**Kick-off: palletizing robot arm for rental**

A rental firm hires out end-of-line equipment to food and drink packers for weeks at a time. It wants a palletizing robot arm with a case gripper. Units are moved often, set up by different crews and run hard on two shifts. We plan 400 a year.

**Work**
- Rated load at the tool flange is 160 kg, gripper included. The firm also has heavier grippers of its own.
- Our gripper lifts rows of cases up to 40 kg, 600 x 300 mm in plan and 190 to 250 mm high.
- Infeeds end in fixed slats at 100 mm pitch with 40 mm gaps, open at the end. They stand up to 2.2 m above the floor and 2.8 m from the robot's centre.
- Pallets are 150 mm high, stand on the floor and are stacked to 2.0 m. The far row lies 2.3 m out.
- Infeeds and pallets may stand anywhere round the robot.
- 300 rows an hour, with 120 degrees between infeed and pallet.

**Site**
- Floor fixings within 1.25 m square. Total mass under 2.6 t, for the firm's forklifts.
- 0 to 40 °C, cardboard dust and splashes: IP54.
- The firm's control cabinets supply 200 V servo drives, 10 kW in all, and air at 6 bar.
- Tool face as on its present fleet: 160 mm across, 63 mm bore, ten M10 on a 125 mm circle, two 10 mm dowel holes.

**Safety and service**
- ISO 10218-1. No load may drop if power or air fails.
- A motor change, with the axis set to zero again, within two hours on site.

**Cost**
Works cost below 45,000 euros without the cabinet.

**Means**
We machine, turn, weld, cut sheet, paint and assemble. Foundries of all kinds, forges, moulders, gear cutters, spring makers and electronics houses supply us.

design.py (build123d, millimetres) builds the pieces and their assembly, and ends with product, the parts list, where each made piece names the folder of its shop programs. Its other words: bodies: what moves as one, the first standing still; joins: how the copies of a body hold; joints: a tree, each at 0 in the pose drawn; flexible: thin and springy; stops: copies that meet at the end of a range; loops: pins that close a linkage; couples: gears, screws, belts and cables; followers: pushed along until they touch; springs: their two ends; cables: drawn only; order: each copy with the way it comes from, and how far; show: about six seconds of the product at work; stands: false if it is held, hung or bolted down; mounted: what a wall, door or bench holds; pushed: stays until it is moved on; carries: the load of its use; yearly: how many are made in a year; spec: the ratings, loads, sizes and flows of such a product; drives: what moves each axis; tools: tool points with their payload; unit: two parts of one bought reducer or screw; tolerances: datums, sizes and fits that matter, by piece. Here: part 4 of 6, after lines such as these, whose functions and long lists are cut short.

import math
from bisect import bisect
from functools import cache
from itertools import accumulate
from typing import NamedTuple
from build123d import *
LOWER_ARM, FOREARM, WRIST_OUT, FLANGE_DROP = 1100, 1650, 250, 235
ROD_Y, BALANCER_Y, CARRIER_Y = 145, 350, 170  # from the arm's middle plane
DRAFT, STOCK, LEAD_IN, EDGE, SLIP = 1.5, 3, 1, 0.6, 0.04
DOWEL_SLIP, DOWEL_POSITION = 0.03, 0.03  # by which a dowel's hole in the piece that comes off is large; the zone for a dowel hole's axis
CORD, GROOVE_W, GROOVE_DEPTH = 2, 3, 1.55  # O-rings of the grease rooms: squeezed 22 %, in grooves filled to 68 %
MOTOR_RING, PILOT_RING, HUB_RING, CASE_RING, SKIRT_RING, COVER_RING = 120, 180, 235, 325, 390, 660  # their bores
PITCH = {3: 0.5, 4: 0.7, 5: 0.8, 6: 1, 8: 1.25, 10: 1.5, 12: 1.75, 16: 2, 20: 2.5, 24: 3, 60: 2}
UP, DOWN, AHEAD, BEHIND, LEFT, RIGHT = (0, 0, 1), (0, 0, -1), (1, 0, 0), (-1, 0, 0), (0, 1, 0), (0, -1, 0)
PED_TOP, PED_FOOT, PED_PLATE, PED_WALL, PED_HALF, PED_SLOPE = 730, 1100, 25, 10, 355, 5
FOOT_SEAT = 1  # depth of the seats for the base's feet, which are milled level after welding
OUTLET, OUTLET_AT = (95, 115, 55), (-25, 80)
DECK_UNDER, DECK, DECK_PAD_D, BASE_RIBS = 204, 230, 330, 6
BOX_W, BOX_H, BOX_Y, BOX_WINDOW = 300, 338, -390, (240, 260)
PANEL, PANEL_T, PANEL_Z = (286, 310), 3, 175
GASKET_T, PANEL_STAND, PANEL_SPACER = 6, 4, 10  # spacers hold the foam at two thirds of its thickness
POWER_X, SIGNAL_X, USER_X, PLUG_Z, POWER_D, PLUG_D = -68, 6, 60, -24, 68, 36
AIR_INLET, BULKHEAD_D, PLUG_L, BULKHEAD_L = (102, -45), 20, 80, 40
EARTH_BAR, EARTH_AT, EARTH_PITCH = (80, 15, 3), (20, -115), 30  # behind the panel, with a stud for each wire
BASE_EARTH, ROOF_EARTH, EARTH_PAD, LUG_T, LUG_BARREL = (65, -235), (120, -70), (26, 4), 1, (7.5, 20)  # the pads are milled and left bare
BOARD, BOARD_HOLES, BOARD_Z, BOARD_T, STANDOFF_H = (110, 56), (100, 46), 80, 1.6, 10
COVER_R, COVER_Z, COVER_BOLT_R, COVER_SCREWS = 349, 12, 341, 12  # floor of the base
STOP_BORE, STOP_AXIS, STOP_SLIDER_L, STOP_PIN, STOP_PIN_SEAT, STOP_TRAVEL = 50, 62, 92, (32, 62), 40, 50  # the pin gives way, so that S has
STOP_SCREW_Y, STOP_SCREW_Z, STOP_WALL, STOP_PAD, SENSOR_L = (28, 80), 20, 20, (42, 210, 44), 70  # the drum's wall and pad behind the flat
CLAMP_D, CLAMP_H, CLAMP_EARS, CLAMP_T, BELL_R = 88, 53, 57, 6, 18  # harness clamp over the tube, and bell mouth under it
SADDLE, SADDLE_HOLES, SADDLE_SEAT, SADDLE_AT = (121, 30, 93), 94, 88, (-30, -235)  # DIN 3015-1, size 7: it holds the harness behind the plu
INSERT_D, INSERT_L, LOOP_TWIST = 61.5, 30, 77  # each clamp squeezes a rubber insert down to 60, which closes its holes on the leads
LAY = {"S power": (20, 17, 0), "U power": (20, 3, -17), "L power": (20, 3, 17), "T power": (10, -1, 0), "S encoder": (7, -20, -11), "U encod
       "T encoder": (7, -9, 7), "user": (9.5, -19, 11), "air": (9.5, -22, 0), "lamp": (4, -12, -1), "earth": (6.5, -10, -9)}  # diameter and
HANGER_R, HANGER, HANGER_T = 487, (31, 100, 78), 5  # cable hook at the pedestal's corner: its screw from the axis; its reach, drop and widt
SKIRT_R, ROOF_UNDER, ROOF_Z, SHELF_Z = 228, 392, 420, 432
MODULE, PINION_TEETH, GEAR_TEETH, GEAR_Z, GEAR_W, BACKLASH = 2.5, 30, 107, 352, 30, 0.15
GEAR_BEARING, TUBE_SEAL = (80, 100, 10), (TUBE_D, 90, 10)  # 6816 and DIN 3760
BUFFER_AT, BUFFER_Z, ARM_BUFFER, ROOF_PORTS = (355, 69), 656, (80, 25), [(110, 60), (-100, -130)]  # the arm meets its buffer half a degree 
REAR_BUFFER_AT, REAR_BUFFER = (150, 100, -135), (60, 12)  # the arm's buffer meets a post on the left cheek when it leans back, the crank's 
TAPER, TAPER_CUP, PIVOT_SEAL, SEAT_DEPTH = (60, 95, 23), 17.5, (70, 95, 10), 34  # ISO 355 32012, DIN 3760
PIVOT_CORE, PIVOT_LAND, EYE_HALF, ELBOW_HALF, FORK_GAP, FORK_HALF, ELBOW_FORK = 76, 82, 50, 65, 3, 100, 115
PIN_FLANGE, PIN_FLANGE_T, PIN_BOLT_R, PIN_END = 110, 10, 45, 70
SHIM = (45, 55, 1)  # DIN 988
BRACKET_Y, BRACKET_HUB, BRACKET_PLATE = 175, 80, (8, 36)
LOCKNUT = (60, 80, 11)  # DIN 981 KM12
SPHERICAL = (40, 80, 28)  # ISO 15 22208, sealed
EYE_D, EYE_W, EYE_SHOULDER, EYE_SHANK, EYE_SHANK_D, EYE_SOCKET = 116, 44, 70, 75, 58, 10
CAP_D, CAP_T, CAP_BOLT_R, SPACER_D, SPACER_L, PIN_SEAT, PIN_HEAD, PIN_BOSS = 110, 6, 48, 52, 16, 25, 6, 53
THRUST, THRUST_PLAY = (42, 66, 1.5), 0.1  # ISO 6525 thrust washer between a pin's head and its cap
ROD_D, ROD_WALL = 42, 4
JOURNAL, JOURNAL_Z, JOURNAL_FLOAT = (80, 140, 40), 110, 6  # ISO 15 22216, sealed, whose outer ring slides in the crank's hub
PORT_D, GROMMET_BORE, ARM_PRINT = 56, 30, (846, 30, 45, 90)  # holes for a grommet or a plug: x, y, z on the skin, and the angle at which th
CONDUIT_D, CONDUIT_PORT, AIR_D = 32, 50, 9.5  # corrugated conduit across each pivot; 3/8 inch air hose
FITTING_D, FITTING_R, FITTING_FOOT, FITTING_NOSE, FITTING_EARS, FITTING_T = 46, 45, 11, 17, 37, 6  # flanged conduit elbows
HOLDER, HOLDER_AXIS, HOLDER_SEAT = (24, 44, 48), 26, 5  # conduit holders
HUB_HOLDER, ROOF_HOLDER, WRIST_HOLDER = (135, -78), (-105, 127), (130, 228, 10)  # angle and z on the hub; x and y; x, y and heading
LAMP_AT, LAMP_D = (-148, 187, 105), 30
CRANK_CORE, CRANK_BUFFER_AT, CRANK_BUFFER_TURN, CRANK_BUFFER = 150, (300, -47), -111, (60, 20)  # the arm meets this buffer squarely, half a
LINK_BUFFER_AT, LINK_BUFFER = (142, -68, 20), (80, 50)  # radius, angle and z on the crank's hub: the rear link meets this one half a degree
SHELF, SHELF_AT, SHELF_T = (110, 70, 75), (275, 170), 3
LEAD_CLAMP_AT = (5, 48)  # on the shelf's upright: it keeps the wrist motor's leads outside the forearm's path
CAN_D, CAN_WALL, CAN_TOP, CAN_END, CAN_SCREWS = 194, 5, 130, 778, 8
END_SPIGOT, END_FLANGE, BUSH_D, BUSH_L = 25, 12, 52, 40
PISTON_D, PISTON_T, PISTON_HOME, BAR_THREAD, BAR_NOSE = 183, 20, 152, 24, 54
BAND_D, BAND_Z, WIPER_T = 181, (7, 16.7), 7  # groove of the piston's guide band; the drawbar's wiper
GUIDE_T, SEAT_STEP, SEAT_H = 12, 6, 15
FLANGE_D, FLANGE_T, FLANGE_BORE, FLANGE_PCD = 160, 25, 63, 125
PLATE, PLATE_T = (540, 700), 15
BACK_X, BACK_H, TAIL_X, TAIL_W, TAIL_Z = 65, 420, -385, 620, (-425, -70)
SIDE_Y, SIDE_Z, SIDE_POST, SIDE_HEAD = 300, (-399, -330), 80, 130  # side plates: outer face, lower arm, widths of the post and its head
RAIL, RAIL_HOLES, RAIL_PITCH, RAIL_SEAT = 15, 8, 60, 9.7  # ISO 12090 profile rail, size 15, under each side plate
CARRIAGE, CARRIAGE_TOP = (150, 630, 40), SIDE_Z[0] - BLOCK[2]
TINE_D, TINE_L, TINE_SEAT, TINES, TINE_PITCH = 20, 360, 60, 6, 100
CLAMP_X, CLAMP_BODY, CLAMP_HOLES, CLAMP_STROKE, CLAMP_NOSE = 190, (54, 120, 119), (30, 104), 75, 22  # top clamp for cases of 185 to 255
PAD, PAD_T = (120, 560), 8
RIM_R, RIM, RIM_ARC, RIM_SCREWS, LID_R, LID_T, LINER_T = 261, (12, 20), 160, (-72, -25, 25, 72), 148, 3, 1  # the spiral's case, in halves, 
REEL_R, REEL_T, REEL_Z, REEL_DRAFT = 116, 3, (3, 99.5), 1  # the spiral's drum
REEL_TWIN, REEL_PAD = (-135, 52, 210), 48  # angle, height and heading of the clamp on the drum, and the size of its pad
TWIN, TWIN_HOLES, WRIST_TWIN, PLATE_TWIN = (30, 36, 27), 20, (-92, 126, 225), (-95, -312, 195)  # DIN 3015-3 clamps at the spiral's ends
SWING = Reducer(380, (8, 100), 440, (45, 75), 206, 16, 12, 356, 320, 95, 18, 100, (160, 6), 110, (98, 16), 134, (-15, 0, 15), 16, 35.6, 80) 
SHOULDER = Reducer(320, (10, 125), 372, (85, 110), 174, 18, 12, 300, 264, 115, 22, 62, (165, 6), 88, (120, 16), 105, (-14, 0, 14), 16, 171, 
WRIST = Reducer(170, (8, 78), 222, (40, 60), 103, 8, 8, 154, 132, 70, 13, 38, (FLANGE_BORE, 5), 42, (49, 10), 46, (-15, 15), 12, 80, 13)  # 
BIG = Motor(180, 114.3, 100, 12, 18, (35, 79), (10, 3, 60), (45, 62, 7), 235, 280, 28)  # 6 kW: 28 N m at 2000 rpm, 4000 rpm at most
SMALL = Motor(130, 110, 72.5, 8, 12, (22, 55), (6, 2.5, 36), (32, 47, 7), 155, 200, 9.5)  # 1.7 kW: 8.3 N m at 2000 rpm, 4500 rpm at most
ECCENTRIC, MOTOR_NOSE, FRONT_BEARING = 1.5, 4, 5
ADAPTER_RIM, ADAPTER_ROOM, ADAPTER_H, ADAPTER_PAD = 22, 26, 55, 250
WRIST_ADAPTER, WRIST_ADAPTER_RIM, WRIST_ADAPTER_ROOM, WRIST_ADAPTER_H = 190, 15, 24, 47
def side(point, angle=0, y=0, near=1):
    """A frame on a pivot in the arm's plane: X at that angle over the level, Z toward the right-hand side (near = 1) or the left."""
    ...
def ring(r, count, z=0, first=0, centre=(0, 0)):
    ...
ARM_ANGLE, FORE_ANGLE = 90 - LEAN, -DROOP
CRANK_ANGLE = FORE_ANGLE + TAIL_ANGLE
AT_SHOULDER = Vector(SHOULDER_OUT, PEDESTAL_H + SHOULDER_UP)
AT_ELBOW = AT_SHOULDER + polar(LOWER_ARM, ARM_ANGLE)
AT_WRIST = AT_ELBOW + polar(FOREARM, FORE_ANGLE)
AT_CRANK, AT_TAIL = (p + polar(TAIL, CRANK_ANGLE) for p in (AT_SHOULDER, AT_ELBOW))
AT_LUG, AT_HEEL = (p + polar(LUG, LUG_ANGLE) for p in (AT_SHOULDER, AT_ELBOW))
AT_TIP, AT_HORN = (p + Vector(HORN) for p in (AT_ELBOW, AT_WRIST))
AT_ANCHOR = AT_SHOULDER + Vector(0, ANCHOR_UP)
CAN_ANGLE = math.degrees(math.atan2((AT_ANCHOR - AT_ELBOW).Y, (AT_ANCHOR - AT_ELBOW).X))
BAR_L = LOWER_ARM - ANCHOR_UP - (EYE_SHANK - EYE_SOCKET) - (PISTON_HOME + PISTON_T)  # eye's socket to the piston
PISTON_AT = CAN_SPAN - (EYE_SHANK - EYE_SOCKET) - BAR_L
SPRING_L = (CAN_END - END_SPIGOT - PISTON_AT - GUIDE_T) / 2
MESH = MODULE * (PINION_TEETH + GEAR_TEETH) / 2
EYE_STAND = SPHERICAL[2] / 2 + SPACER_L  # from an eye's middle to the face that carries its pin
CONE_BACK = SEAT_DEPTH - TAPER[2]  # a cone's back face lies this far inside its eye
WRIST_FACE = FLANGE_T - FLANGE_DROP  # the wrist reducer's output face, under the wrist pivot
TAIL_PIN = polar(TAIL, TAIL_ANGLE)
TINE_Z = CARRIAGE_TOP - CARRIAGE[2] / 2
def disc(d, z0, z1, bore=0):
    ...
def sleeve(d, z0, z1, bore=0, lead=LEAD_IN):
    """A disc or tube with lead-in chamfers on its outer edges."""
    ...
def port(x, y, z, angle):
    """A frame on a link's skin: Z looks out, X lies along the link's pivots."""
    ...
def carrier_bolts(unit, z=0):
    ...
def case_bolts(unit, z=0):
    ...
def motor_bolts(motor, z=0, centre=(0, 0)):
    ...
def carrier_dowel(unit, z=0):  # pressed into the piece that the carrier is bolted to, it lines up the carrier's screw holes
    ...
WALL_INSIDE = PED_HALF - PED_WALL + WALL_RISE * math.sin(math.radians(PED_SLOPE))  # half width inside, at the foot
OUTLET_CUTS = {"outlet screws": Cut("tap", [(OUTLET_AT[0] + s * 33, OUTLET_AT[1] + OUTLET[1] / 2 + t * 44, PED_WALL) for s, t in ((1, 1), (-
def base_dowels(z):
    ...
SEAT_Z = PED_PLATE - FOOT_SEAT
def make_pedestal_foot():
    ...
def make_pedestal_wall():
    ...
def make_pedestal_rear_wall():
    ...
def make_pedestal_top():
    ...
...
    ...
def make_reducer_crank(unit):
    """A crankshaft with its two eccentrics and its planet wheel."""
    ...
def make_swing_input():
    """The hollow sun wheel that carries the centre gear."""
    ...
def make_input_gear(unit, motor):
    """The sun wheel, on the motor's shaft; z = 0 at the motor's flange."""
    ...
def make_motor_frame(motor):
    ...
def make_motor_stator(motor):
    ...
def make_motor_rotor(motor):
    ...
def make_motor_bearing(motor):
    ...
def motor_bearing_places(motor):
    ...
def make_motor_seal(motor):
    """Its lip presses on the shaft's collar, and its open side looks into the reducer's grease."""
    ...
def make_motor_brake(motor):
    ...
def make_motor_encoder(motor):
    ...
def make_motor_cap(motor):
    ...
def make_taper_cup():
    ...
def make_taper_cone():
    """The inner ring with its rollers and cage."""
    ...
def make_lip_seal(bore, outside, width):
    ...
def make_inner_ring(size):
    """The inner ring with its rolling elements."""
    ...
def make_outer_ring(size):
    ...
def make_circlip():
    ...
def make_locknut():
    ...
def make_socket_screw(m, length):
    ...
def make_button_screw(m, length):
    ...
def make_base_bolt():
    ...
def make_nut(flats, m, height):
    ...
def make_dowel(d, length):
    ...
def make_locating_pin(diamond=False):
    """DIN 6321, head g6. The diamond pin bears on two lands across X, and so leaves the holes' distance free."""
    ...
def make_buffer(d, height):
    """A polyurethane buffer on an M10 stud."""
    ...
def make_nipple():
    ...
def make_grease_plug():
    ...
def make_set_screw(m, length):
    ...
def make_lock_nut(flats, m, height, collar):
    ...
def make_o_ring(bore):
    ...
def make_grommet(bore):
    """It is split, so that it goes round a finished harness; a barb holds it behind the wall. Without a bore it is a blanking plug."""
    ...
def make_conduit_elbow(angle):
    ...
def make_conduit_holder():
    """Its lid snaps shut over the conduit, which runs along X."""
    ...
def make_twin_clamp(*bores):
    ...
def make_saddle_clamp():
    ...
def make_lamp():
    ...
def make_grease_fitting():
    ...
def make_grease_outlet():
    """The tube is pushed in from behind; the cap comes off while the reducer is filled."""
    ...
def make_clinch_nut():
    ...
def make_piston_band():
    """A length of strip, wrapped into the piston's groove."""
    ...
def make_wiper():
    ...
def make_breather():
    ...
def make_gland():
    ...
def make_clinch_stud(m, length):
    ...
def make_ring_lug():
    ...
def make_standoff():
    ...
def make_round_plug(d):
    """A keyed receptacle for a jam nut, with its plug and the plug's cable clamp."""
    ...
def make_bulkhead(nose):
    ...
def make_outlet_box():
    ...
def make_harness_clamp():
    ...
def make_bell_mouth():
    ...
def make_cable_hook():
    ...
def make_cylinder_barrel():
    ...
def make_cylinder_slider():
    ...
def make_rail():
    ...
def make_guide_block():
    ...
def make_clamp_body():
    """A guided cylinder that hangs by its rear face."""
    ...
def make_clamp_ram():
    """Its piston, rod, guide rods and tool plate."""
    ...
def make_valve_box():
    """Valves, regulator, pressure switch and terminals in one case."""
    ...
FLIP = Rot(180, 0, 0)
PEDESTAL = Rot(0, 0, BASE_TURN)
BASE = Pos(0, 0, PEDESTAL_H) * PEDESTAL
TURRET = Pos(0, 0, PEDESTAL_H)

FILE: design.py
WALLS = [PEDESTAL * Rot(0, 0, 90 * k) * Pos(0, -WALL_INSIDE, PED_PLATE) * Rot(90 - PED_SLOPE, 0, 0) for k in range(4)]
OUTLET_ON = WALLS[0] * Pos(OUTLET_AT[0], OUTLET_AT[1] + OUTLET[1] / 2, PED_WALL)
GASKET = BASE * Pos(0, BOX_Y, PANEL_Z) * Rot(90, 0, 0)
PANEL_ON = GASKET * Pos(0, 0, PANEL_STAND)
PANEL_FACE = PANEL_ON * Pos(0, 0, PANEL_T)
HATCH_GASKET = PANEL_FACE * Pos(0, BOARD_Z)
HATCH_FACE = HATCH_GASKET * Pos(0, 0, PANEL_STAND + PANEL_T)
BOARD_ON = HATCH_FACE * Pos(0, 0, -STANDOFF_H) * FLIP
CLAMPS = [BASE * Pos(0, 0, DECK_UNDER) * FLIP, TURRET * Pos(0, 0, ROOF_Z) * Rot(0, 0, 90)]
SADDLE_ON = BASE * Pos(*SADDLE_AT, DECK_UNDER) * FLIP
INSERTS = [BASE * Plane((*SADDLE_AT, DECK_UNDER - SADDLE[2] / 2), x_dir=BEHIND, z_dir=LEFT).location, TURRET * Pos(0, 0, ROOF_Z + CLAMP_H - INSERT_L / 2)]
STOP_ON = BASE * STOP_AT
STOP_SLIDER_ON = STOP_ON * Pos(STOP_X, 0, STOP_AXIS) * Plane((0, 0, 0), x_dir=UP, z_dir=LEFT).location
SENSOR_ON = STOP_ON * Pos(STOP_X, 0, STOP_AXIS - STOP_BORE / 2 - 1) * FLIP
STOP_CAPS = [STOP_ON * end for end in STOP_ENDS]
HOOK_ON = BASE * Rot(0, 0, -45) * Pos(HANGER_R, 0, FOOT_SEAT)
EARTH_STUDS = [PANEL_FACE * Pos(spot) * FLIP * Rot(0, 0, -90) for spot in EARTH_SPOTS]
LUGS = [*(stud * Pos(0, 0, PANEL_T + EARTH_BAR[2]) for stud in EARTH_STUDS),
        BASE * Pos(BASE_CUTS["earth seat"].spots[0]) * Rot(0, 0, -90) * FLIP, TURRET * Pos(TURRET_CUTS["earth seat"].spots[0]) * Rot(0, 0, 190)]
ARM, CRANK, LINK = side(AT_SHOULDER, ARM_ANGLE), side(AT_SHOULDER, CRANK_ANGLE), side(AT_CRANK, ARM_ANGLE)
FORE, BRACKET, HOUSING = side(AT_ELBOW, FORE_ANGLE), side(AT_ELBOW, 0, BRACKET_Y), side(AT_WRIST)
SHELF_ON = HOUSING * Pos(*SHELF_AT, FORK_HALF - 2)
GRIPPER = Pos(AT_WRIST.X + WRIST_OUT, 0, AT_WRIST.Y - FLANGE_DROP) * PEDESTAL
FORK = GRIPPER * Pos(CARRIAGE_X, 0)
UPRIGHT = Plane.YZ.location  # a gripper plate on edge
CLAMP_ON = GRIPPER * Pos(CLAMP_X, 0, -PLATE_T)
CLAMP_PLATE = CLAMP_ON * Pos(0, 0, -CLAMP_BODY[2] - CLAMP_NOSE - PLATE_T)
FITTINGS = [ARM * FOOT_FITTING, ARM * ARM_FITTING, FORE * ROOT_FITTING, FORE * BEAM_FITTING]
HOLDERS = [TURRET * Pos(*ROOF_HOLDER, ROOF_Z), ARM * HUB_FLAT, HOUSING * Pos(*WRIST_HOLDER[:2], FORK_HALF - 2) * Rot(0, 0, WRIST_HOLDER[2])]
REEL_ON = Pos(GRIPPER.position)
TWINS = [HOUSING * Pos(WRIST_OUT, *WRIST_TWIN[:2]) * Rot(0, 0, WRIST_TWIN[2]), GRIPPER * Pos(PLATE_TWIN[:2]) * Rot(0, 0, PLATE_TWIN[2]), REEL_ON * REEL_FLAT * Rot(0, 0, REEL_TWIN[2]),
         SHELF_ON * Pos(*LEAD_CLAMP_AT, SHELF_T)]
HALVES = [GRIPPER * Pos(0, 0, LINER_T) * Rot(0, 0, turn) for turn in (0, 180)]
RAILS = [GRIPPER * Pos(0, y, z) for y, z in both_sides(SIDE_Z[0])]
POWER_PLUG = PANEL_FACE * Pos(POWER_X, PLUG_Z)
PLUGS = [*(PANEL_FACE * Pos(x, PLUG_Z) for x in (SIGNAL_X, USER_X)), SHELF_ON * Pos(SHELF_PLUG[0], 0, SHELF_PLUG[1]) * Rot(90, 0, 0)]
BULKHEADS = [PANEL_FACE * Pos(AIR_INLET), SHELF_ON * Pos(SHELF_AIR[0], 0, SHELF_AIR[1]) * Rot(90, 0, 0)]

# Reducer frames: the case, and the carrier that turns in it. Of the shoulder pair the first drives the crank, the second the lower arm.
SWING_CASE, SWING_CARRIER = TURRET * Pos(0, 0, DECK), BASE * Pos(0, 0, DECK)
SHOULDER_CASES = [side(AT_SHOULDER, 0, -near * CARRIER_Y, near) for near in (1, -1)]
SHOULDER_CARRIERS = [side(AT_SHOULDER, angle, -near * CARRIER_Y, near) for near, angle in ((1, CRANK_ANGLE), (-1, ARM_ANGLE))]

WRIST_CASE, WRIST_CARRIER = HOUSING * T_AXIS * Pos(0, 0, WRIST_FACE), GRIPPER * Pos(0, 0, FLANGE_T)
ADAPTERS = [case * Pos(0, 0, SHOULDER.flange_z[1]) for case in SHOULDER_CASES]
WRIST_ADAPTER_ON = WRIST_CASE * Pos(0, 0, WRIST.flange_z[1])
BIG_MOTORS = [TURRET * Pos(-MESH, 0, SHELF_Z), *(side(AT_SHOULDER, -90, -near * (CARRIER_Y + SHOULDER.flange_z[1] + ADAPTER_H), near) for near in (1, -1))]
SMALL_MOTOR = WRIST_ADAPTER_ON * Pos(0, 0, WRIST_ADAPTER_H)
GEAR_ON, PINION_ON = TURRET * Pos(0, 0, GEAR_Z), TURRET * Pos(-MESH, 0, GEAR_Z)

# Forked pivots: crank pin, tail and wrist. Bearing pairs: those three, the elbow and the bracket.
PINS = [LINK * FLIP, FORE * Pos(TAIL_PIN) * FLIP, HOUSING * FLIP]
PAIRS = [*((pin, EYE_HALF) for pin in PINS), (FORE, ELBOW_HALF), (BRACKET * Pos(0, 0, -BRACKET_HUB / 2), BRACKET_HUB / 2)]
TAPERS = [place * turn * Pos(0, 0, half - SEAT_DEPTH) for place, half in PAIRS for turn in (Rot(), FLIP)]
SEALS = [place * Pos(0, 0, SEAT_DEPTH - PIVOT_SEAL[2]) for place in TAPERS]

# Eyes, Z toward the cap: upright rod (two), overhead rod (two), drawbars (two), balancer heads (two).
CANS = [side(AT_ELBOW, CAN_ANGLE, -near * BALANCER_Y, near) for near in (1, -1)]
EYES = [side(AT_LUG, ARM_ANGLE, ROD_Y), side(AT_HEEL, ARM_ANGLE + 180, ROD_Y), side(AT_TIP, FORE_ANGLE, ROD_Y), side(AT_HORN, FORE_ANGLE + 180, ROD_Y, -1),
        *(side(AT_ANCHOR, CAN_ANGLE + 180, -near * BALANCER_Y, near) for near in (1, -1)), *CANS]
SOCKETS = [eye * Pos(EYE_SHANK - EYE_SOCKET, 0) * ALONG_X for eye in EYES]
CAN_ENDS = [can * Pos(CAN_END - END_SPIGOT, 0) * ALONG_X for can in CANS]
PACKS = [can * Pos(PISTON_AT + k * (SPRING_L + GUIDE_T), 0) * ALONG_X for can in CANS for k in (0, 1)]


def seats(place, cut, lift=0):
    return [place * seat for seat in cut.seats(lift)]


def spots(place, points, turn=Rot()):
    return [place * Pos(p) * turn for p in points]


def in_grooves(*grooves):
    return [seats(place, cut, -GROOVE_DEPTH / 2)[0] for place, cut in grooves]


# Each of the four grease rooms has a nipple and a vent plug on its motor's side. The old grease is driven out through the reducer, at an outlet on the far side,
# which is opened first, so that no pressure builds up on the seals.
GREASE_PORTS = [seats(place, cuts["grease ports"]) for place, cuts in ((TURRET, TURRET_CUTS), *((a, ADAPTER_CUTS) for a in ADAPTERS), (WRIST_ADAPTER_ON, WRIST_ADAPTER_CUTS))]
HUBS = [(CRANK, CRANK_CUTS), (ARM, ARM_CUTS)]

if __name__ == "__main__":
    socket, button, dowel = cache(make_socket_screw), cache(make_button_screw), cache(make_dowel)
    wall, adapter, rod_eye, head, tube, end = make_pedestal_wall(), make_motor_adapter(), make_rod_eye(), make_balancer_head(), make_balancer_tube(), make_balancer_end()
    copies = lambda piece, places: [place * piece for place in places]
    assembly = Compound(children=[
        PEDESTAL * make_pedestal_foot(),  # Pedestal foot-1
        WALLS[0] * make_pedestal_rear_wall(),  # Pedestal rear wall-1
        *copies(wall, WALLS[1:]),  # Pedestal wall
        BASE * Pos(0, 0, -SEAT_Z) * make_pedestal_top(),  # Pedestal top-1
        OUTLET_ON * make_outlet_box(),  # Outlet box-1
        *copies(socket(5, 16), seats(WALLS[0], OUTLET_CUTS["outlet screws"], 6)),  # Outlet screw
        HOOK_ON * make_cable_hook(),  # Cable hook-1
        HOOK_ON * Pos(0, 0, HANGER_T) * socket(8, 16),  # Hook screw-1
        BASE * make_base(),  # Base-1
        spots(BASE, base_dowels(0))[0] * make_locating_pin(),  # Base dowel-1
        spots(BASE, base_dowels(0))[1] * make_locating_pin(diamond=True),  # Diamond pin-1
        *copies(disc(37, 0, 3, 21), seats(BASE, BASE_CUTS["bolt holes"])),  # Base washer
        *copies(make_base_bolt(), seats(BASE, BASE_CUTS["bolt holes"], 3)),  # Base bolt
        BASE * Pos(0, 0, DECK_FLOOR) * make_harness_tube(),  # Harness tube-1
        CLAMPS[0] * make_bell_mouth(),  # Bell mouth-1
        CLAMPS[1] * make_harness_clamp(),  # Harness clamp-1
        *copies(button(6, 16), [s for c in CLAMPS for s in spots(c, ring(CLAMP_EARS, 2, CLAMP_T))]),  # Clamp screw
        SADDLE_ON * make_saddle_clamp(),  # Saddle clamp-1
        *copies(make_harness_insert(), INSERTS),  # Harness insert
        *copies(socket(6, 100), spots(SADDLE_ON, ring(SADDLE_HOLES / 2, 2, SADDLE_SEAT))),  # Saddle screw
        seats(BASE, BASE_CUTS["grease port"])[0] * make_grease_fitting(),  # Grease fitting-1
        seats(BASE, BASE_CUTS["grease outlet"])[0] * make_grease_outlet(),  # Grease outlet-1
        in_grooves((BASE, BASE_CUTS["cover groove"]))[0] * make_o_ring(COVER_RING),  # Cover O-ring-1
        BASE * Pos(0, 0, COVER_Z - PANEL_T) * make_base_cover(),  # Base cover-1
        *copies(button(6, 16), seats(BASE, BASE_CUTS["cover screws"], PANEL_T)),  # Cover screw
        STOP_ON * make_stop_block(),  # Stop block-1
        *copies(socket(20, 120), seats(STOP_ON, STOP_CUTS["screw holes"])),  # Stop block screw
        STOP_SLIDER_ON * make_stop_slider(),  # Stop slider-1
        seats(STOP_SLIDER_ON, STOP_SLIDER_CUTS["pin seat"], -STOP_PIN_SEAT)[0] * make_stop_pin(),  # Stop pin-1
        *copies(make_stop_spring(), [cap * FLIP for cap in STOP_CAPS]),  # Stop spring
        *copies(make_crush_tube(), [cap * FLIP for cap in STOP_CAPS]),  # Crush tube
        *copies(make_stop_cap(), STOP_CAPS),  # Stop cap
        *copies(socket(10, 40), [s for cap in STOP_CAPS for s in seats(cap, STOP_CAP_CUTS["screw holes"])]),  # Stop cap screw
        SENSOR_ON * sleeve(12, 0, SENSOR_L, lead=0.5),  # Overtravel sensor-1
        seats(STOP_ON, STOP_CUTS["sensor"])[0] * make_nut(18, 12, 6),  # Sensor nut-1
        seats(BASE, BASE_CUTS["gland"])[0] * make_gland(),  # Sensor gland-1
        GASKET * Pos(0, 0, (PANEL_STAND - GASKET_T) / 2) * make_panel_gasket(),  # Panel gasket-1
        *copies(disc(PANEL_SPACER, 0, PANEL_STAND, 6.4), spots(GASKET, PANEL_SCREWS) + spots(HATCH_GASKET, HATCH_SCREWS)),  # Panel spacer
        PANEL_ON * make_connector_panel(),  # Connector panel-1
        *copies(button(6, 16), spots(PANEL_FACE, PANEL_SCREWS) + spots(HATCH_FACE, HATCH_SCREWS)),  # Panel screw
        POWER_PLUG * make_round_plug(POWER_D),  # Power plug-1
        POWER_PLUG * Pos(0, 0, -PANEL_T - 6) * make_nut(78, POWER_D, 6),  # Power plug nut-1
        *copies(make_round_plug(PLUG_D), PLUGS),  # Round plug
        *copies(make_nut(43, PLUG_D, 6), [p * Pos(0, 0, -PANEL_T - 6) for p in PLUGS]),  # Plug nut
        BULKHEADS[0] * make_bulkhead(24),  # Air inlet-1
        BULKHEADS[1] * make_bulkhead(22),  # Air bulkhead-1
        *copies(make_nut(26, BULKHEAD_D, 6), [p * Pos(0, 0, -PANEL_T - 6) for p in BULKHEADS]),  # Bulkhead nut
        *copies(make_clinch_stud(6, 16), EARTH_STUDS),  # Earth stud
        PANEL_ON * Pos(EARTH_AT) * FLIP * make_earth_bar(),  # Earth bar-1
        *copies(make_ring_lug(), LUGS),  # Earth lug
        *copies(make_lock_nut(10, 6, 5.2, 1.8), [lug * Pos(0, 0, LUG_T) for lug in LUGS[:3]]),  # Earth nut
        *copies(disc(11, 0, 1, 6.4), [lug * Pos(0, 0, LUG_T) for lug in LUGS[3:]]),  # Earth washer
        *copies(socket(6, 12), [lug * Pos(0, 0, LUG_T + 1) for lug in LUGS[3:]]),  # Earth screw
        *copies(make_clinch_nut(), spots(HATCH_GASKET * Pos(0, 0, -PANEL_T), HATCH_SCREWS, FLIP)),  # Hatch nut
        HATCH_GASKET * Pos(0, 0, (PANEL_STAND - GASKET_T) / 2) * make_hatch_gasket(),  # Hatch gasket-1
        HATCH_FACE * Pos(0, 0, -PANEL_T) * make_battery_hatch(),  # Battery hatch-1
        *copies(button(5, 6), seats(HATCH_FACE * Pos(0, 0, -PANEL_T), HATCH_CUTS["tag screws"])),  # Hatch screw
        *copies(make_standoff(), spots(HATCH_FACE, BOARD_SPOTS, FLIP)),  # Standoff
        BOARD_ON * make_battery_board(),  # Battery board-1
        *copies(socket(3, 6), spots(BOARD_ON * Pos(0, 0, BOARD_T), BOARD_SPOTS)),  # Board screw

        SWING_CASE * make_reducer_case(SWING),  # Swing case-1
        *copies(make_reducer_bearing(SWING), [SWING_CASE * p for p in bearing_places(SWING)]),  # Swing main bearing
        SWING_CASE * seal_place(SWING) * make_lip_seal(*reducer_seal(SWING)),  # Swing seal-1
        SWING_CARRIER * make_reducer_carrier(SWING),  # Swing carrier-1
        *copies(make_reducer_disc(SWING), [SWING_CARRIER * p for p in disc_places(SWING)]),  # Swing disc
        *copies(make_reducer_crank(SWING), spots(SWING_CARRIER, ring(SWING.crank_r, 3))),  # Swing planet
        SWING_CASE * make_swing_input(),  # Swing input-1
        *copies(socket(16, 50), seats(BASE, BASE_CUTS["carrier holes"])),  # Swing carrier screw
        *copies(socket(12, 50), spots(SWING_CASE, case_bolts(SWING, SWING.flange_z[0]), FLIP)),  # Swing case screw
        GEAR_ON * make_centre_gear(),  # Centre gear-1
        *copies(socket(8, 45), seats(GEAR_ON, GEAR_CUTS["screw holes"])),  # Gear screw
        TURRET * Pos(0, 0, ROOF_UNDER) * make_inner_ring(GEAR_BEARING),  # Gear bearing inner-1
        TURRET * Pos(0, 0, ROOF_UNDER) * make_outer_ring(GEAR_BEARING),  # Gear bearing outer-1
        TURRET * Pos(0, 0, ROOF_Z - TUBE_SEAL[2]) * make_lip_seal(*TUBE_SEAL),  # Tube seal-1
        PINION_ON * make_swing_pinion(),  # Swing pinion-1
        PINION_ON * Pos(0, 0, -WASHER_T) * make_pinion_washer(),  # Pinion washer-1
        PINION_ON * Pos(0, 0, -WASHER_T) * FLIP * button(8, 25),  # Pinion screw-1
        TURRET * make_turret(),  # Turret-1
        seats(TURRET, TURRET_CUTS["buffer"])[0] * make_buffer(*ARM_BUFFER),  # Arm buffer-1
        *copies(make_nipple(), [inlet for inlet, _ in GREASE_PORTS]),  # Grease nipple
        *copies(make_grease_plug(), [outlet for _, outlet in GREASE_PORTS]),  # Grease plug
        *copies(make_set_screw(10, 8), [*(seats(link, cuts["grease outlet"], -1)[0] for link, cuts in HUBS), WRIST_CARRIER * Pos(0, 0, -WRIST.pilot[1]) * FLIP]),  # Outlet plug
        in_grooves((TURRET, TURRET_CUTS["skirt groove"]))[0] * make_o_ring(SKIRT_RING),  # Skirt O-ring-1
        *copies(make_o_ring(CASE_RING), in_grooves(*((a, ADAPTER_CUTS["joint groove"]) for a in ADAPTERS))),  # Case O-ring
        *copies(make_o_ring(HUB_RING), in_grooves(*((link, cuts["outer groove"]) for link, cuts in HUBS))),  # Hub O-ring
        *copies(make_o_ring(PILOT_RING), in_grooves(*((link, cuts["inner groove"]) for link, cuts in HUBS), (BASE, BASE_CUTS["deck groove"]), (WRIST_ADAPTER_ON, WRIST_ADAPTER_CUTS["joint groove"]))),  # Pilot O-ring
        *copies(make_o_ring(MOTOR_RING), in_grooves((TURRET, TURRET_CUTS["motor groove"]), *((a, ADAPTER_CUTS["motor groove"]) for a in ADAPTERS), (WRIST_ADAPTER_ON, WRIST_ADAPTER_CUTS["motor groove"]))),  # Motor O-ring

        *copies(make_motor_frame(BIG), BIG_MOTORS),  # Large motor frame
        *copies(make_motor_stator(BIG), BIG_MOTORS),  # Large motor stator
        *copies(make_motor_rotor(BIG), BIG_MOTORS),  # Large motor rotor
        *copies(make_motor_bearing(BIG), [m * p for m in BIG_MOTORS for p in motor_bearing_places(BIG)]),  # Large motor bearing
        *copies(make_motor_seal(BIG), [m * Pos(0, 0, -MOTOR_NOSE) for m in BIG_MOTORS]),  # Large motor seal
        *copies(make_motor_brake(BIG), BIG_MOTORS),  # Large motor brake
        *copies(make_motor_encoder(BIG), BIG_MOTORS),  # Large motor encoder
        *copies(make_motor_cap(BIG), BIG_MOTORS),  # Large motor cap
        *copies(socket(12, 35), [s for m in BIG_MOTORS for s in spots(m, motor_bolts(BIG, BIG.flange_t))]),  # Motor screw

        *copies(make_reducer_case(SHOULDER), SHOULDER_CASES),  # Shoulder case
        *copies(make_reducer_bearing(SHOULDER), [c * p for c in SHOULDER_CASES for p in bearing_places(SHOULDER)]),  # Shoulder main bearing
        *copies(make_lip_seal(*reducer_seal(SHOULDER)), [c * seal_place(SHOULDER) for c in SHOULDER_CASES]),  # Shoulder seal
        *copies(make_reducer_carrier(SHOULDER), SHOULDER_CARRIERS),  # Shoulder carrier
        *copies(make_reducer_disc(SHOULDER), [c * p for c in SHOULDER_CARRIERS for p in disc_places(SHOULDER)]),  # Shoulder disc
        *copies(make_reducer_crank(SHOULDER), [s for c in SHOULDER_CARRIERS for s in spots(c, ring(SHOULDER.crank_r, 3))]),  # Shoulder planet
        *copies(make_input_gear(SHOULDER, BIG), BIG_MOTORS[1:]),  # Shoulder input
        *copies(socket(8, 25), [m * Pos(0, 0, -motor.shaft[1] - 8) * FLIP for m, motor in ((BIG_MOTORS[1], BIG), (BIG_MOTORS[2], BIG), (SMALL_MOTOR, SMALL))]),  # Input screw
        *copies(socket(16, 140), [s for c in SHOULDER_CARRIERS for s in spots(c, carrier_bolts(SHOULDER, SHOULDER.height))]),  # Carrier screw
        *copies(dowel(12, 28), [*spots(SWING_CARRIER, carrier_dowel(SWING, -15)), *(s for c in SHOULDER_CARRIERS for s in spots(c, carrier_dowel(SHOULDER, -16)))]),  # Carrier dowel
        *copies(adapter, ADAPTERS),  # Motor adapter
        *copies(socket(12, 70), [s for a in ADAPTERS for s in seats(a, ADAPTER_CUTS["screw holes"])]),  # Case screw

        ARM * make_lower_arm(),  # Lower arm-1
        CRANK * make_crank(),  # Crank-1
        ARM * make_crank_journal(),  # Crank journal-1
        *copies(socket(12, 35), seats(ARM, JOURNAL_CUTS["head seats"], -JOURNAL_CUTS["head seats"].depth)),  # Journal screw
        ARM * Pos(0, 0, JOURNAL_Z) * make_inner_ring(JOURNAL),  # Journal bearing inner-1
        ARM * Pos(0, 0, JOURNAL_Z) * make_outer_ring(JOURNAL),  # Journal bearing outer-1
        ARM * Pos(0, 0, CIRCLIP_Z) * make_circlip(),  # Journal circlip-1
        seats(CRANK, CRANK_CUTS["link buffer"])[0] * make_buffer(*LINK_BUFFER),  # Link buffer-1
        seats(CRANK, CRANK_CUTS["buffer"])[0] * make_buffer(*CRANK_BUFFER),  # Crank buffer-1
        *copies(make_buffer(*REAR_BUFFER), seats(ARM, ARM_CUTS["buffer"]) + seats(CRANK, CRANK_CUTS["rear buffer"])),  # Rear buffer
        LINK * make_rear_link(),  # Rear link-1
        FORE * make_forearm_root(),  # Forearm root-1
        FORE * make_forearm_beam(),  # Forearm beam-1
        *copies(dowel(10, 28), seats(FORE, ROOT_CUTS["beam dowels"], -14)),  # Beam dowel
        *copies(disc(20, 0, 2, 13), spots(FORE, beam_bolts(BEAM_SEAT), ALONG_X)),  # Beam washer
        *copies(socket(12, 45), spots(FORE, beam_bolts(BEAM_SEAT + 2), ALONG_X)),  # Beam screw
        ARM * port(*ARM_PRINT) * make_grommet(0),  # Blanking plug-1
        *copies(make_conduit_elbow(90), FITTINGS[:3]),  # Conduit elbow
        FITTINGS[3] * make_conduit_elbow(45),  # Conduit bend-1
        *copies(button(6, 16), [s for place in FITTINGS for s in spots(place, ring(FITTING_EARS, 2, FITTING_T, 90))]),  # Conduit screw
        *copies(make_conduit_holder(), HOLDERS),  # Conduit holder
        *copies(button(6, 16), [place * Pos(0, 0, HOLDER_SEAT) for place in HOLDERS]),  # Holder screw
        FORE * Pos(LAMP_AT) * make_lamp(),  # Lamp-1
        BRACKET * make_elbow_bracket(),  # Elbow bracket-1
        HOUSING * make_wrist_housing(),  # Wrist housing-1

        *copies(make_taper_cup(), TAPERS),  # Taper cup
        *copies(make_taper_cone(), TAPERS),  # Taper cone
        *copies(make_lip_seal(*PIVOT_SEAL), SEALS),  # Pivot seal
        *copies(make_pivot_pin(), PINS),  # Pivot pin
        *copies(disc(SHIM[1], 0, SHIM[2], SHIM[0]), [p * Pos(0, 0, -PIN_END - SHIM[2]) for p in PINS]),  # Pivot shim
        *copies(make_pivot_plug(), PINS),  # Pivot plug
        *copies(socket(16, 35), [p * Pos(0, 0, PLUG_SEAT) * FLIP for p in PINS]),  # Plug screw

        *copies(button(8, 25), [*(s for p in PINS for s in seats(p, PIN_CUTS["flange holes"])), *seats(FORE, SHAFT_CUTS["flange holes"])]),  # Pin screw
        FORE * make_elbow_shaft(),  # Elbow shaft-1
        FORE * Pos(0, 0, -BRACKET_Y - CONE_BACK) * make_elbow_sleeve(),  # Elbow sleeve-1
        FORE * Pos(0, 0, NUT_Z) * make_elbow_collar(),  # Elbow collar-1
        FORE * Pos(0, 0, NUT_Z - LOCKNUT[2]) * make_locknut(),  # Locknut-1

        *copies(rod_eye, EYES[:6]),  # Rod eye
        SOCKETS[0] * make_upright_rod(),  # Upright rod-1
        SOCKETS[2] * make_overhead_rod(),  # Overhead rod-1
        *copies(make_inner_ring(SPHERICAL), [e * Pos(0, 0, -SPHERICAL[2] / 2) for e in EYES]),  # Eye bearing inner
        *copies(make_outer_ring(SPHERICAL), [e * Pos(0, 0, -SPHERICAL[2] / 2) for e in EYES]),  # Eye bearing outer
        *copies(make_rod_pin(), EYES[:2]),  # Rod pin
        *copies(socket(16, 55), [e * Pos(0, 0, -EYE_STAND - PIN_BOSS) * FLIP for e in EYES[:2]]),  # Rod screw
        *copies(make_eye_pin(), EYES[2:]),  # Eye pin
        *copies(make_eye_spacer(), [e * Pos(0, 0, -EYE_STAND) for e in EYES]),  # Eye spacer
        *copies(socket(16, 80), [e * Pos(0, 0, EYE_SCREW_SEAT) for e in EYES[2:]]),  # Eye screw
        *copies(disc(THRUST[1], 0, THRUST[2], THRUST[0]), [e * Pos(0, 0, THRUST_Z) for e in EYES]),  # Thrust washer
        *copies(make_eye_cap(), EYES),  # Eye cap
        *copies(button(6, 16), [s for e in EYES for s in seats(e, CAP_CUTS["screw holes"])]),  # Cap screw

        *copies(head, CANS),  # Balancer head
        *copies(tube, [c * Pos(CAN_TOP, 0) * ALONG_X for c in CANS]),  # Balancer tube
        *copies(end, CAN_ENDS),  # Balancer end
        *copies(sleeve(BUSH_D + 0.06, -BUSH_L, 0, ROD_D), [e * Pos(0, 0, END_SPIGOT + END_FLANGE - WIPER_T - 3) for e in CAN_ENDS]),  # Balancer bush
        *copies(make_wiper(), [e * Pos(0, 0, END_SPIGOT + END_FLANGE - WIPER_T - 2) for e in CAN_ENDS]),  # Wiper
        *copies(make_breather(), [seats(e, END_CUTS["breather"])[0] for e in CAN_ENDS]),  # Breather
        *copies(button(10, 20), [s for c in CANS for cut in CAN_CUTS.values() for s in seats(c * Pos(CAN_TOP, 0) * ALONG_X, cut)]),  # Balancer screw
        *copies(make_drawbar(), SOCKETS[4:6]),  # Drawbar
        *copies(make_piston(), [s * Pos(0, 0, BAR_L) for s in SOCKETS[4:6]]),  # Piston
        *copies(make_piston_band(), [s * Pos(0, 0, BAR_L) for s in SOCKETS[4:6]]),  # Piston band
        *copies(make_lock_nut(36, BAR_THREAD, 21.5, 7.2), [s * Pos(0, 0, BAR_L + PISTON_T) for s in SOCKETS[4:6]]),  # Piston nut
        *copies(make_spring_guide(), [p * Pos(0, 0, SPRING_L + GUIDE_T / 2) for p in PACKS[::2]]),  # Spring guide
        *copies(make_outer_spring(), PACKS),  # Outer spring
        *copies(make_inner_spring(), [p * Pos(0, 0, SEAT_STEP) for p in PACKS]),  # Inner spring

        WRIST_CASE * make_reducer_case(WRIST),  # Wrist case-1
        *copies(make_reducer_bearing(WRIST), [WRIST_CASE * p for p in bearing_places(WRIST)]),  # Wrist main bearing
        WRIST_CASE * seal_place(WRIST) * make_lip_seal(*reducer_seal(WRIST)),  # Wrist seal-1
        WRIST_CARRIER * make_reducer_carrier(WRIST),  # Wrist carrier-1
        *copies(make_reducer_disc(WRIST), [WRIST_CARRIER * p for p in disc_places(WRIST)]),  # Wrist disc
        *copies(make_reducer_crank(WRIST), spots(WRIST_CARRIER, ring(WRIST.crank_r, 3))),  # Wrist planet
        SMALL_MOTOR * make_input_gear(WRIST, SMALL),  # Wrist input-1
        WRIST_ADAPTER_ON * make_wrist_adapter(),  # Wrist adapter-1
        *copies(socket(8, 55), spots(WRIST_CASE, case_bolts(WRIST, WRIST.flange_z[0]), FLIP)),  # Wrist case screw
        SMALL_MOTOR * make_motor_frame(SMALL),  # Wrist motor frame-1
        SMALL_MOTOR * make_motor_stator(SMALL),  # Wrist motor stator-1
        SMALL_MOTOR * make_motor_rotor(SMALL),  # Wrist motor rotor-1
        *copies(make_motor_bearing(SMALL), [SMALL_MOTOR * p for p in motor_bearing_places(SMALL)]),  # Wrist motor bearing
        SMALL_MOTOR * Pos(0, 0, -MOTOR_NOSE) * make_motor_seal(SMALL),  # Wrist motor seal-1
        SMALL_MOTOR * make_motor_brake(SMALL),  # Wrist motor brake-1
        SMALL_MOTOR * make_motor_encoder(SMALL),  # Wrist motor encoder-1
        SMALL_MOTOR * make_motor_cap(SMALL),  # Wrist motor cap-1
        *copies(socket(8, 25), spots(SMALL_MOTOR, motor_bolts(SMALL, SMALL.flange_t))),  # Wrist motor screw
        GRIPPER * make_tool_flange(),  # Tool flange-1
        spots(WRIST_CARRIER, carrier_dowel(WRIST, -12))[0] * dowel(8, 24),  # Flange dowel-1
        *copies(socket(12, 30), seats(GRIPPER, FLANGE_CUTS["screw holes"])),  # Flange screw
        SHELF_ON * make_wrist_shelf(),  # Wrist shelf-1
        *copies(button(6, 16), seats(HOUSING, WRIST_CUTS["shelf screws"], SHELF_T)),  # Shelf screw

        GRIPPER * Pos(0, 0, -PLATE_T) * make_gripper_plate(),  # Gripper plate-1
        *copies(dowel(10, 24), spots(GRIPPER * Pos(0, 0, -PLATE_T), TOOL_DOWELS)),  # Gripper dowel
        GRIPPER * Pos(PLATE_PORT) * make_grommet(GROMMET_BORE),  # Grommet-1
        REEL_ON * make_spiral_drum(),  # Spiral drum-1
        *copies(button(5, 12), [seats(REEL_ON, cut)[0] for cut in REEL_SCREWS.values()]),  # Drum screw
        GRIPPER * make_spiral_liner(),  # Spiral liner-1
        *copies(make_spiral_rim(), HALVES),  # Spiral rim
        *copies(make_spiral_lid(), [half * Pos(0, 0, RIM[1]) for half in HALVES]),  # Spiral lid
        *copies(button(5, 35), [s for half in HALVES for s in seats(half, RIM_CUTS["screws"], LID_T)]),  # Lid screw
        *copies(make_twin_clamp(AIR_D, AIR_D), TWINS[:3]),  # Twin clamp
        TWINS[3] * make_twin_clamp(LAY["T power"][0], LAY["T encoder"][0]),  # Lead clamp-1
        *copies(socket(6, 40), [place * Pos(0, 0, TWIN[2]) for place in TWINS]),  # Twin clamp screw
        *copies(make_lock_nut(10, 6, 5.2, 1.8), [place * Pos(0, 0, -wall_t) * FLIP for place, wall_t in zip(TWINS[2:], (REEL_T, SHELF_T))]),  # Twin clamp nut
        *copies(disc(20, 0, 2, 10.5), seats(GRIPPER, FLANGE_CUTS["tool screws"], PLATE_T)),  # Gripper washer
        *copies(socket(10, 30), seats(GRIPPER, FLANGE_CUTS["tool screws"], PLATE_T + 2)),  # Gripper screw
        GRIPPER * Pos(BACK_X, 0, BACK_MID) * UPRIGHT * make_back_plate(),  # Back plate-1
        *copies(make_side_plate(), [GRIPPER * Pos(0, y) * Rot(90, 0, 0) for y in (SIDE_Y, PLATE_T - SIDE_Y)]),  # Side plate
        GRIPPER * Pos(TAIL_X - PLATE_T, 0, TAIL_MID) * UPRIGHT * make_tail_plate(),  # Tail plate-1
        *copies(button(6, 25), spots(GRIPPER * Pos(0, 0, -PLATE_CUTS["frame heads"].depth), TOP_SCREWS)),  # Top plate screw
        *copies(socket(6, 20), [GRIPPER * Pos(BACK_X + PLATE_T - 7, y, z) * ALONG_X for y, z in FRONT_SCREWS]),  # Back plate screw
        *copies(socket(6, 25), [GRIPPER * Pos(TAIL_X - PLATE_T, y, z) * ALONG_X * FLIP for y, z in TAIL_SCREWS]),  # Tail plate screw
        *copies(make_rail(), RAILS),  # Rail
        *copies(socket(4, 20), [rail * Pos(x, 0, -RAIL_SEAT) * FLIP for rail in RAILS for x in RAIL_X]),  # Rail screw
        GRIPPER * make_cylinder_barrel(),  # Cylinder barrel-1
        FORK * make_cylinder_slider(),  # Cylinder slider-1
        GRIPPER * make_valve_box(),  # Valve box-1
        FORK * make_fork_carriage(),  # Fork carriage-1
        *copies(make_guide_block(), spots(FORK * Pos(0, 0, SIDE_Z[0]), BLOCK_SPOTS)),  # Guide block
        *copies(socket(4, 30), seats(FORK, CARRIAGE_CUTS["block heads"], -CARRIAGE_CUTS["block heads"].depth)),  # Block screw
        *copies(socket(8, 35), seats(FORK, CARRIAGE_CUTS["slider heads"], -CARRIAGE_CUTS["slider heads"].depth)),  # Slider screw
        *copies(make_tine(), [FORK * Pos(CARRIAGE[0] / 2 - TINE_SEAT, y, TINE_Z) * ALONG_X for y in TINE_Y]),  # Tine
        *copies(make_set_screw(8, 10), seats(FORK, CARRIAGE_CUTS["set screws"], -SLIP / 2)),  # Tine screw
        CLAMP_ON * make_clamp_body(),  # Clamp body-1
        CLAMP_ON * make_clamp_ram(),  # Clamp ram-1
        *copies(button(8, 25), spots(GRIPPER, corners(*CLAMP_HOLES, (CLAMP_X, 0), -PLATE_CUTS["clamp heads"].depth))),  # Clamp body screw
        CLAMP_PLATE * make_clamp_plate(),  # Clamp plate-1
        *copies(button(8, 25), spots(CLAMP_PLATE, corners(*CLAMP_HOLES), FLIP)),  # Clamp plate screw
        CLAMP_PLATE * Pos(0, 0, -PAD_T) * make_clamp_pad(),  # Clamp pad-1
    ])

# ================================================================ the product
GREY, DARK, BLACK, STEEL, ALU = "#aeb0b2 paint", "#45464b paint", "#17181a paint", "steel", "aluminium"
IRON, CAST_ALU, S235, S355, ALLOY, C45, ALU_PLATE = "ductile iron", "aluminium A356", "mild steel S235", "structural steel S355", "alloy steel 42CrMo4", "steel C45", "aluminium 6061-T6"
MADE = {
    "Pedestal foot": (S235, DARK), "Pedestal rear wall": (S235, DARK), "Pedestal wall": (S235, DARK), "Pedestal top": (S235, DARK), "Base": (IRON, "#55565b paint"),
    "Harness tube": (S355, "blackened steel"), "Panel gasket": ("foam", "black rubber"), "Connector panel": ("steel DC01", "#55565b paint"), "Battery board": ("FR4", "green plastic"),
    "Centre gear": ("case-hardening steel 16MnCr5", STEEL), "Swing pinion": ("case-hardening steel 16MnCr5", STEEL), "Pinion washer": (C45, "blackened steel"),
    "Turret": (IRON, GREY), "Motor adapter": (IRON, GREY), "Lower arm": (IRON, GREY), "Crank": (IRON, GREY), "Crank journal": (C45, STEEL), "Rear link": (IRON, GREY),
    "Forearm root": (IRON, GREY), "Forearm beam": (CAST_ALU, GREY), "Elbow bracket": (IRON, GREY), "Wrist housing": (CAST_ALU, GREY),
    "Pivot pin": (ALLOY, GREY), "Pivot plug": (C45, GREY), "Elbow shaft": (ALLOY, GREY), "Elbow sleeve": (C45, "blackened steel"), "Elbow collar": (C45, "blackened steel"),
    "Rod eye": ("cast steel", GREY), "Upright rod": (S355, GREY), "Overhead rod": (S355, GREY), "Rod pin": (ALLOY, "blackened steel"), "Eye pin": (ALLOY, "blackened steel"), "Eye spacer": (C45, "blackened steel"),
    "Eye cap": (ALU_PLATE, GREY), "Balancer head": ("cast steel", GREY), "Balancer tube": (S355, GREY), "Balancer end": (C45, GREY), "Drawbar": (S355, "chrome"),
    "Piston": (C45, STEEL), "Spring guide": (IRON, STEEL), "Outer spring": ("spring steel", "blackened steel"), "Inner spring": ("spring steel", "blackened steel"),
    "Wrist adapter": (ALU_PLATE, GREY), "Tool flange": (C45, "blackened steel"), "Wrist shelf": (S235, GREY),
    "Gripper plate": (ALU_PLATE, ALU), "Back plate": (ALU_PLATE, ALU), "Tail plate": (ALU_PLATE, ALU), "Spiral rim": (ALU_PLATE, ALU),
    "Fork carriage": (ALU_PLATE, ALU), "Tine": ("stainless steel 304", "stainless steel"), "Side plate": (ALU_PLATE, ALU), "Clamp plate": (ALU_PLATE, ALU), "Clamp pad": ("rubber NR", "black rubber"),
    "Spiral lid": (ALU_PLATE, ALU), "Base cover": ("steel DC01", "#55565b paint"), "Battery hatch": ("steel DC01", "#55565b paint"), "Hatch gasket": ("foam", "black rubber"),
    "Stop block": (C45, "blackened steel"), "Stop slider": (ALLOY, "blackened steel"), "Stop pin": (ALLOY, "blackened steel"), "Stop spring": ("spring steel", "blackened steel"),
    "Crush tube": (S355, "zinc steel"), "Stop cap": (S355, "zinc steel"), "Earth bar": ("copper", "tin"), "Harness insert": ("rubber NBR", "black rubber"),
    "Spiral drum": ("acetal (POM)", "#b4b6b8 plastic"), "Spiral liner": ("acetal (POM)", "#d5d6d8 plastic"),
}
# Socket screws are of class 12.9; every screw on the turret and beyond goes in with thread-locking compound.
STANDARD = {
    "Outlet screw": "ISO4762 M5x16", "Base washer": "ISO7089 M20", "Base bolt": "ISO4017 M20x60", "Sensor nut": "ISO4035 M12x1",
    "Panel screw": "ISO7380 M6x16", "Board screw": "ISO4762 M3x6", "Swing carrier screw": "ISO4762 M16x50", "Swing case screw": "ISO4762 M12x50",
    "Gear screw": "ISO4762 M8x45", "Pinion screw": "ISO7380 M8x25", "Stop cap screw": "ISO4762 M10x40", "Motor screw": "ISO4762 M12x35", "Input screw": "ISO4762 M8x25",
    "Carrier screw": "ISO4762 M16x140", "Carrier dowel": "ISO2338 12x28", "Case screw": "ISO4762 M12x70", "Beam dowel": "ISO2338 10x28", "Beam screw": "ISO4762 M12x45",
    "Plug screw": "ISO4762 M16x35", "Pin screw": "ISO7380 M8x25", "Rod screw": "ISO4762 M16x55", "Eye screw": "ISO4762 M16x80", "Cap screw": "ISO7380 M6x16", "Balancer screw": "ISO7380 M10x20",
    "Piston nut": "ISO7040 M24", "Wrist case screw": "ISO4762 M8x55", "Wrist motor screw": "ISO4762 M8x25", "Flange dowel": "ISO2338 8x24", "Flange screw": "ISO4762 M12x30",
    "Shelf screw": "ISO7380 M6x16", "Gripper dowel": "ISO2338 10x24", "Gripper screw": "ISO4762 M10x30", "Top plate screw": "ISO7380 M6x25", "Rail screw": "ISO4762 M4x20",
    "Back plate screw": "ISO4762 M6x20", "Tail plate screw": "ISO4762 M6x25", "Slider screw": "ISO4762 M8x35", "Block screw": "ISO4762 M4x30", "Tine screw": "ISO4026 M8x10",
    "Clamp body screw": "ISO7380 M8x25", "Clamp plate screw": "ISO7380 M8x25", "Earth stud": "STUD M6x16", "Earth nut": "ISO7040 M6", "Earth screw": "ISO4762 M6x12", "Sensor gland": "GLAND M12",
    "Gripper washer": "ISO7089 M10", "Hook screw": "ISO4762 M8x16", "Clamp screw": "ISO7380 M6x16", "Saddle screw": "ISO4762 M6x100", "Cover screw": "ISO7380 M6x16", "Hatch nut": "CLINCH M6",
    "Stop block screw": "ISO4762 M20x120", "Conduit screw": "ISO7380 M6x16", "Holder screw": "ISO7380 M6x16", "Lid screw": "ISO7380 M5x35", "Twin clamp screw": "ISO4762 M6x40",
    "Journal screw": "ISO4762 M12x35", "Twin clamp nut": "ISO7040 M6", "Drum screw": "ISO7380 M5x12", "Hatch screw": "ISO7380 M5x6",
}


def thread(d, start, way, length, male=False, pitch=None):
    return {"male": male, "d": d, "pitch": pitch or PITCH[d], "from": tuple(Vector(start)), "to": tuple(Vector(start) + Vector(way) * length)}


def bought(name, grams, finish=STEEL, material="steel", threads=()):
    return {"bought": name, "grams": round(grams, 1), "finish": finish, "material": material, **({"threads": list(threads)} if threads else {})}


def in_position(cut, zone=DOWEL_POSITION):
    """Dowel holes whose places are held close to each other."""
    return {"features": [{"at": tuple(Vector(p) - Vector(cut.out) * cut.depth / 2), "d": cut.d, "size": "H7", "position": zone} for p in cut.spots]}


def reducer_pieces(prefix, unit, name, input_grams, input_threads=(), outlet=()):
    name, grams = f"two-stage cycloidal reducer, {name} class, {unit.ratio}:1", 1000 * unit.kg
    tapped = [thread(unit.bolt_m, p, UP, 2 * unit.bolt_m) for p in carrier_bolts(unit) if unit is not SHOULDER]
    return {f"{prefix} case": bought(name, 0.34 * grams, GREY), f"{prefix} carrier": bought(name, 0.36 * grams, threads=[*tapped, *outlet]), f"{prefix} main bearing": bought(name, 0.04 * grams),
            f"{prefix} disc": bought(name, 0.06 * grams), f"{prefix} planet": bought(name, 0.025 * grams), f"{prefix} input": bought(name, input_grams, threads=input_threads),
            f"{prefix} seal": bought("shaft seal {} x {} x {}".format(*reducer_seal(unit)), 0.0015 * grams, "black rubber", "rubber NBR")}


def motor_pieces(prefix, motor, rating):
    name, grams = f"AC servo motor 200 V {rating} with shaft seal, 24 V spring brake, absolute encoder, thermal switch and keyed plugs", 1000 * motor.kg
    return {f"{prefix} frame": bought(name, 0.25 * grams, BLACK, ALU), f"{prefix} stator": bought(name, 0.38 * grams, "copper"),
            f"{prefix} rotor": bought(name, 0.21 * grams, threads=[thread(8, (0, 0, -motor.shaft[1]), UP, 22)]), f"{prefix} bearing": bought(name, 0.015 * grams),
            f"{prefix} brake": bought(name, 0.1 * grams, "blackened steel"), f"{prefix} encoder": bought(name, 0.01 * grams, "green plastic", "PC"), f"{prefix} cap": bought(name, 0.02 * grams, BLACK, ALU),
            f"{prefix} seal": bought("shaft seal DIN 3760 {} x {} x {}, FKM".format(*motor.seal), 0.4 * motor.seal[0], "black rubber", "rubber FKM")}


def each(name, *numbers):
    return [f"{name}-{k}" for k in numbers]


def run(name, count, lot=1):
    """The copies of one lot, where a piece is used in lots of that count."""
    return each(name, *range((lot - 1) * count + 1, lot * count + 1))


def reducer_case(prefix, k=1):
    return [f"{prefix} case-{k}", *run(f"{prefix} main bearing", 2, k)]


def reducer_carrier(prefix, k=1):
    return [f"{prefix} carrier-{k}", *run(f"{prefix} disc", 2, k), *run(f"{prefix} planet", 3, k)]


def motor_fixed(prefix, k=1):
    return [*(f"{prefix} {part}-{k}" for part in ("frame", "stator", "brake", "encoder", "cap")), *run(f"{prefix} bearing", 2, k)]


def sealed_motor(prefix, k, place):
    return [put(motor_fixed(prefix, k) + [f"{prefix} rotor-{k}"]), put(f"{prefix} seal-{k}", place, DOWN, 90)]


def cups(k):
    return run("Taper cup", 2, k) + run("Pivot seal", 2, k)


def pin(k):
    return [f"Pivot pin-{k}", f"Pivot shim-{k}", f"Pivot plug-{k}", f"Plug screw-{k}", *run("Pin screw", 4, k), *run("Taper cone", 2, k)]


def holder(k):
    return [f"Conduit holder-{k}", f"Holder screw-{k}"]


def eye_outer(*numbers):
    return [c for k in numbers for c in (f"Eye bearing outer-{k}", f"Thrust washer-{k}", f"Eye cap-{k}", *run("Cap screw", 4, k))]


def eye_fixing(part, k):
    return f"Rod {part}-{k}" if k <= 2 else f"Eye {part}-{k - 2}"


def eye_inner(*numbers):
    return [c for k in numbers for c in (f"Eye bearing inner-{k}", f"Eye spacer-{k}", eye_fixing("pin", k), eye_fixing("screw", k))]


def point(place, *xyz):
    return [round(v, 3) for v in (place * Pos(*xyz or (0, 0, 0))).position]


def way(place, vector=UP):
    return [round(v, 6) for v in (place * Pos(vector)).position - place.position]


def put(names, place=None, vector=UP, travel=200):
    """One step of the assembly: the copies come from that direction of the frame place."""
    step = {"put": [names] if isinstance(names, str) else list(names)}
    return step if place is None else {**step, "from": way(place, vector), "travel": travel}


def group(name, *steps):
    return {"group": name, "steps": list(steps)}


def fit_pair(k):
    """Both taper roller bearings of a pair, packed with grease for life, then their seals."""
    return [put(names, TAPERS[j - 1], UP, 60) for j in (2 * k - 1, 2 * k) for names in ([f"Taper cup-{j}", f"Taper cone-{j}"], f"Pivot seal-{j}")]


def fit_pin(k):
    place = PINS[k - 1]
    return [put(f"Pivot pin-{k}", place), put(run("Pin screw", 4, k), place, UP, 40), put(f"Pivot shim-{k}", place, DOWN, 50), put(f"Pivot plug-{k}", place, DOWN, 80), put(f"Plug screw-{k}", place, DOWN, 60)]


def fit_eye(k, *parts):
    """Those parts of an eye, in that order."""
    place = EYES[k - 1]
    steps = {"bearing": [put([f"Eye bearing outer-{k}", f"Eye bearing inner-{k}"], place, UP, 50)], "pin": [put(eye_fixing("pin", k), place, UP, 80)],
             "spacer": [put(f"Eye spacer-{k}", place, DOWN, 50)], "screw": [put(eye_fixing("screw", k), place, DOWN if k <= 2 else UP, 105)],
             "cap": [group(f"cap {k}", put(f"Eye cap-{k}"), put(f"Thrust washer-{k}", place, DOWN, 20)), put(f"@cap {k}", place, UP, 20), put(run("Cap screw", 4, k), place, UP, 25)]}
    return [step for part in parts for step in steps[part]]


def weld_rod(name, first):
    """The eyes are arc welded to the tube in a jig, and bored to length afterwards."""
    return [put(f"{name}-1"), *(put(f"Rod eye-{k}", EYES[k - 1], BEHIND, 40) for k in (first, first + 1))]


def fit_conduit(name, k):
    return [put(name, FITTINGS[k - 1], UP, 30), put(run("Conduit screw", 2, k), FITTINGS[k - 1], UP, 70)]


def fit_holder(k, travel=60):
    return [put(name, HOLDERS[k - 1], UP, travel) for name in holder(k)]


def fit_twin(k):
    return [put(f"{name}-{k}", TWINS[k - 1], UP, 50) for name in ("Twin clamp", "Twin clamp screw")]


def bolt_twin(name, k):
    """On a thin wall, with a nut behind it."""
    return [put(name, TWINS[k - 1], UP, 90), put(f"Twin clamp screw-{k}", TWINS[k - 1], UP, 90), put(f"Twin clamp nut-{k - 2}", TWINS[k - 1], DOWN, 20)]


def fit_earth(k, travel):
    return [put(name, LUGS[k + 2], UP, travel) for name in (f"Earth lug-{k + 3}", f"Earth washer-{k}", f"Earth screw-{k}")]


def fit_crush_tube(k):
    cap = STOP_CAPS[k - 1]
    return [put(f"Stop spring-{k}", cap, UP, 220), group(f"crush tube {k}", put(f"Stop cap-{k}"), put(f"Crush tube-{k}", cap, DOWN, 20)),
            put(f"@crush tube {k}", cap, UP, 170), put(run("Stop cap screw", 4, k), cap, UP, 50)]


def fit_shoulder(k):
    """The case screws are tightened last, when the journal has brought the two reducers into line within the play of their spigots."""
    case, motor = SHOULDER_CASES[k - 1], BIG_MOTORS[k]
    return [group(f"shoulder reducer {k}", put(reducer_case("Shoulder", k) + reducer_carrier("Shoulder", k)), put(f"Shoulder seal-{k}", case, DOWN, 40)),
            put(f"@shoulder reducer {k}", case, UP, 260), put(run("Carrier screw", 9, k), case, UP, 170),
            group(f"adapter {k}", put(f"Motor adapter-{k}"), put(f"Case O-ring-{k}", case, DOWN, 10), put(f"Motor O-ring-{k + 1}", case, UP, 10)),
            put(f"@adapter {k}", case, UP, 130), put(run("Case screw", 18, k), case, UP, 100), put([f"Grease nipple-{k + 1}", f"Grease plug-{k + 1}"], case, UP, 30),
            group(f"shoulder motor {k}", *sealed_motor("Large motor", k + 1, motor), put(f"Shoulder input-{k}", motor, DOWN, 90), put(f"Input screw-{k}", motor, DOWN, 40)),
            put(f"@shoulder motor {k}", case, UP, 160), put(run("Motor screw", 4, k + 1), case, UP, 300)]

def fit_balancer(k):
    """Head and tube, and eye and drawbar, are arc welded; springs and bore are greased for life, and closed up in a press.
    A balancer is hung on and taken off with a slotted gauge between its eye and its end, which holds the drawbar out."""
    can, end = CANS[k - 1], CAN_ENDS[k - 1]
    pack = lambda j: put([f"Outer spring-{j}", f"Inner spring-{j}"], can, BEHIND, 700)
    return [group(f"drawbar {k}", put(f"Drawbar-{k}"), put(f"Rod eye-{k + 4}", can, AHEAD, 40), *fit_eye(k + 4, "bearing", "pin", "spacer"),
                  group(f"end {k}", put(f"Balancer end-{k}"), put(f"Balancer bush-{k}", end, UP, 50), put([f"Wiper-{k}", f"Breather-{k}"], end, UP, 20)), put(f"@end {k}", can, BEHIND, 750),
                  pack(2 * k), put(f"Spring guide-{k}", can, BEHIND, 450), pack(2 * k - 1), put(f"Piston-{k}", can, BEHIND, 80), put(f"Piston nut-{k}", can, BEHIND, 60),
                  {"put": [f"Piston band-{k}"], "in_place": "wound"}),
            group(f"balancer {k}", put(f"Balancer tube-{k}"), put(f"Balancer head-{k}", can, BEHIND, 40), *fit_eye(k + 6, "bearing", "pin", "spacer"), put(f"@drawbar {k}", can, AHEAD, 720),
                  *(put(name, seats(can * Pos(CAN_TOP, 0) * ALONG_X, cut)[0], UP, 30) for name, cut in zip(run("Balancer screw", CAN_SCREWS, k), CAN_CUTS.values()))),
            put(f"@balancer {k}", can, UP, 250), *fit_eye(k + 4, "screw", "cap"), *fit_eye(k + 6, "screw", "cap")]


def hinge(name, on, moves, at, y=0, **more):
    return {"name": name, "type": "hinge", "on": on, "moves": moves, "at": [at.X, y, at.Y], "axis": [0, 1, 0], **more}
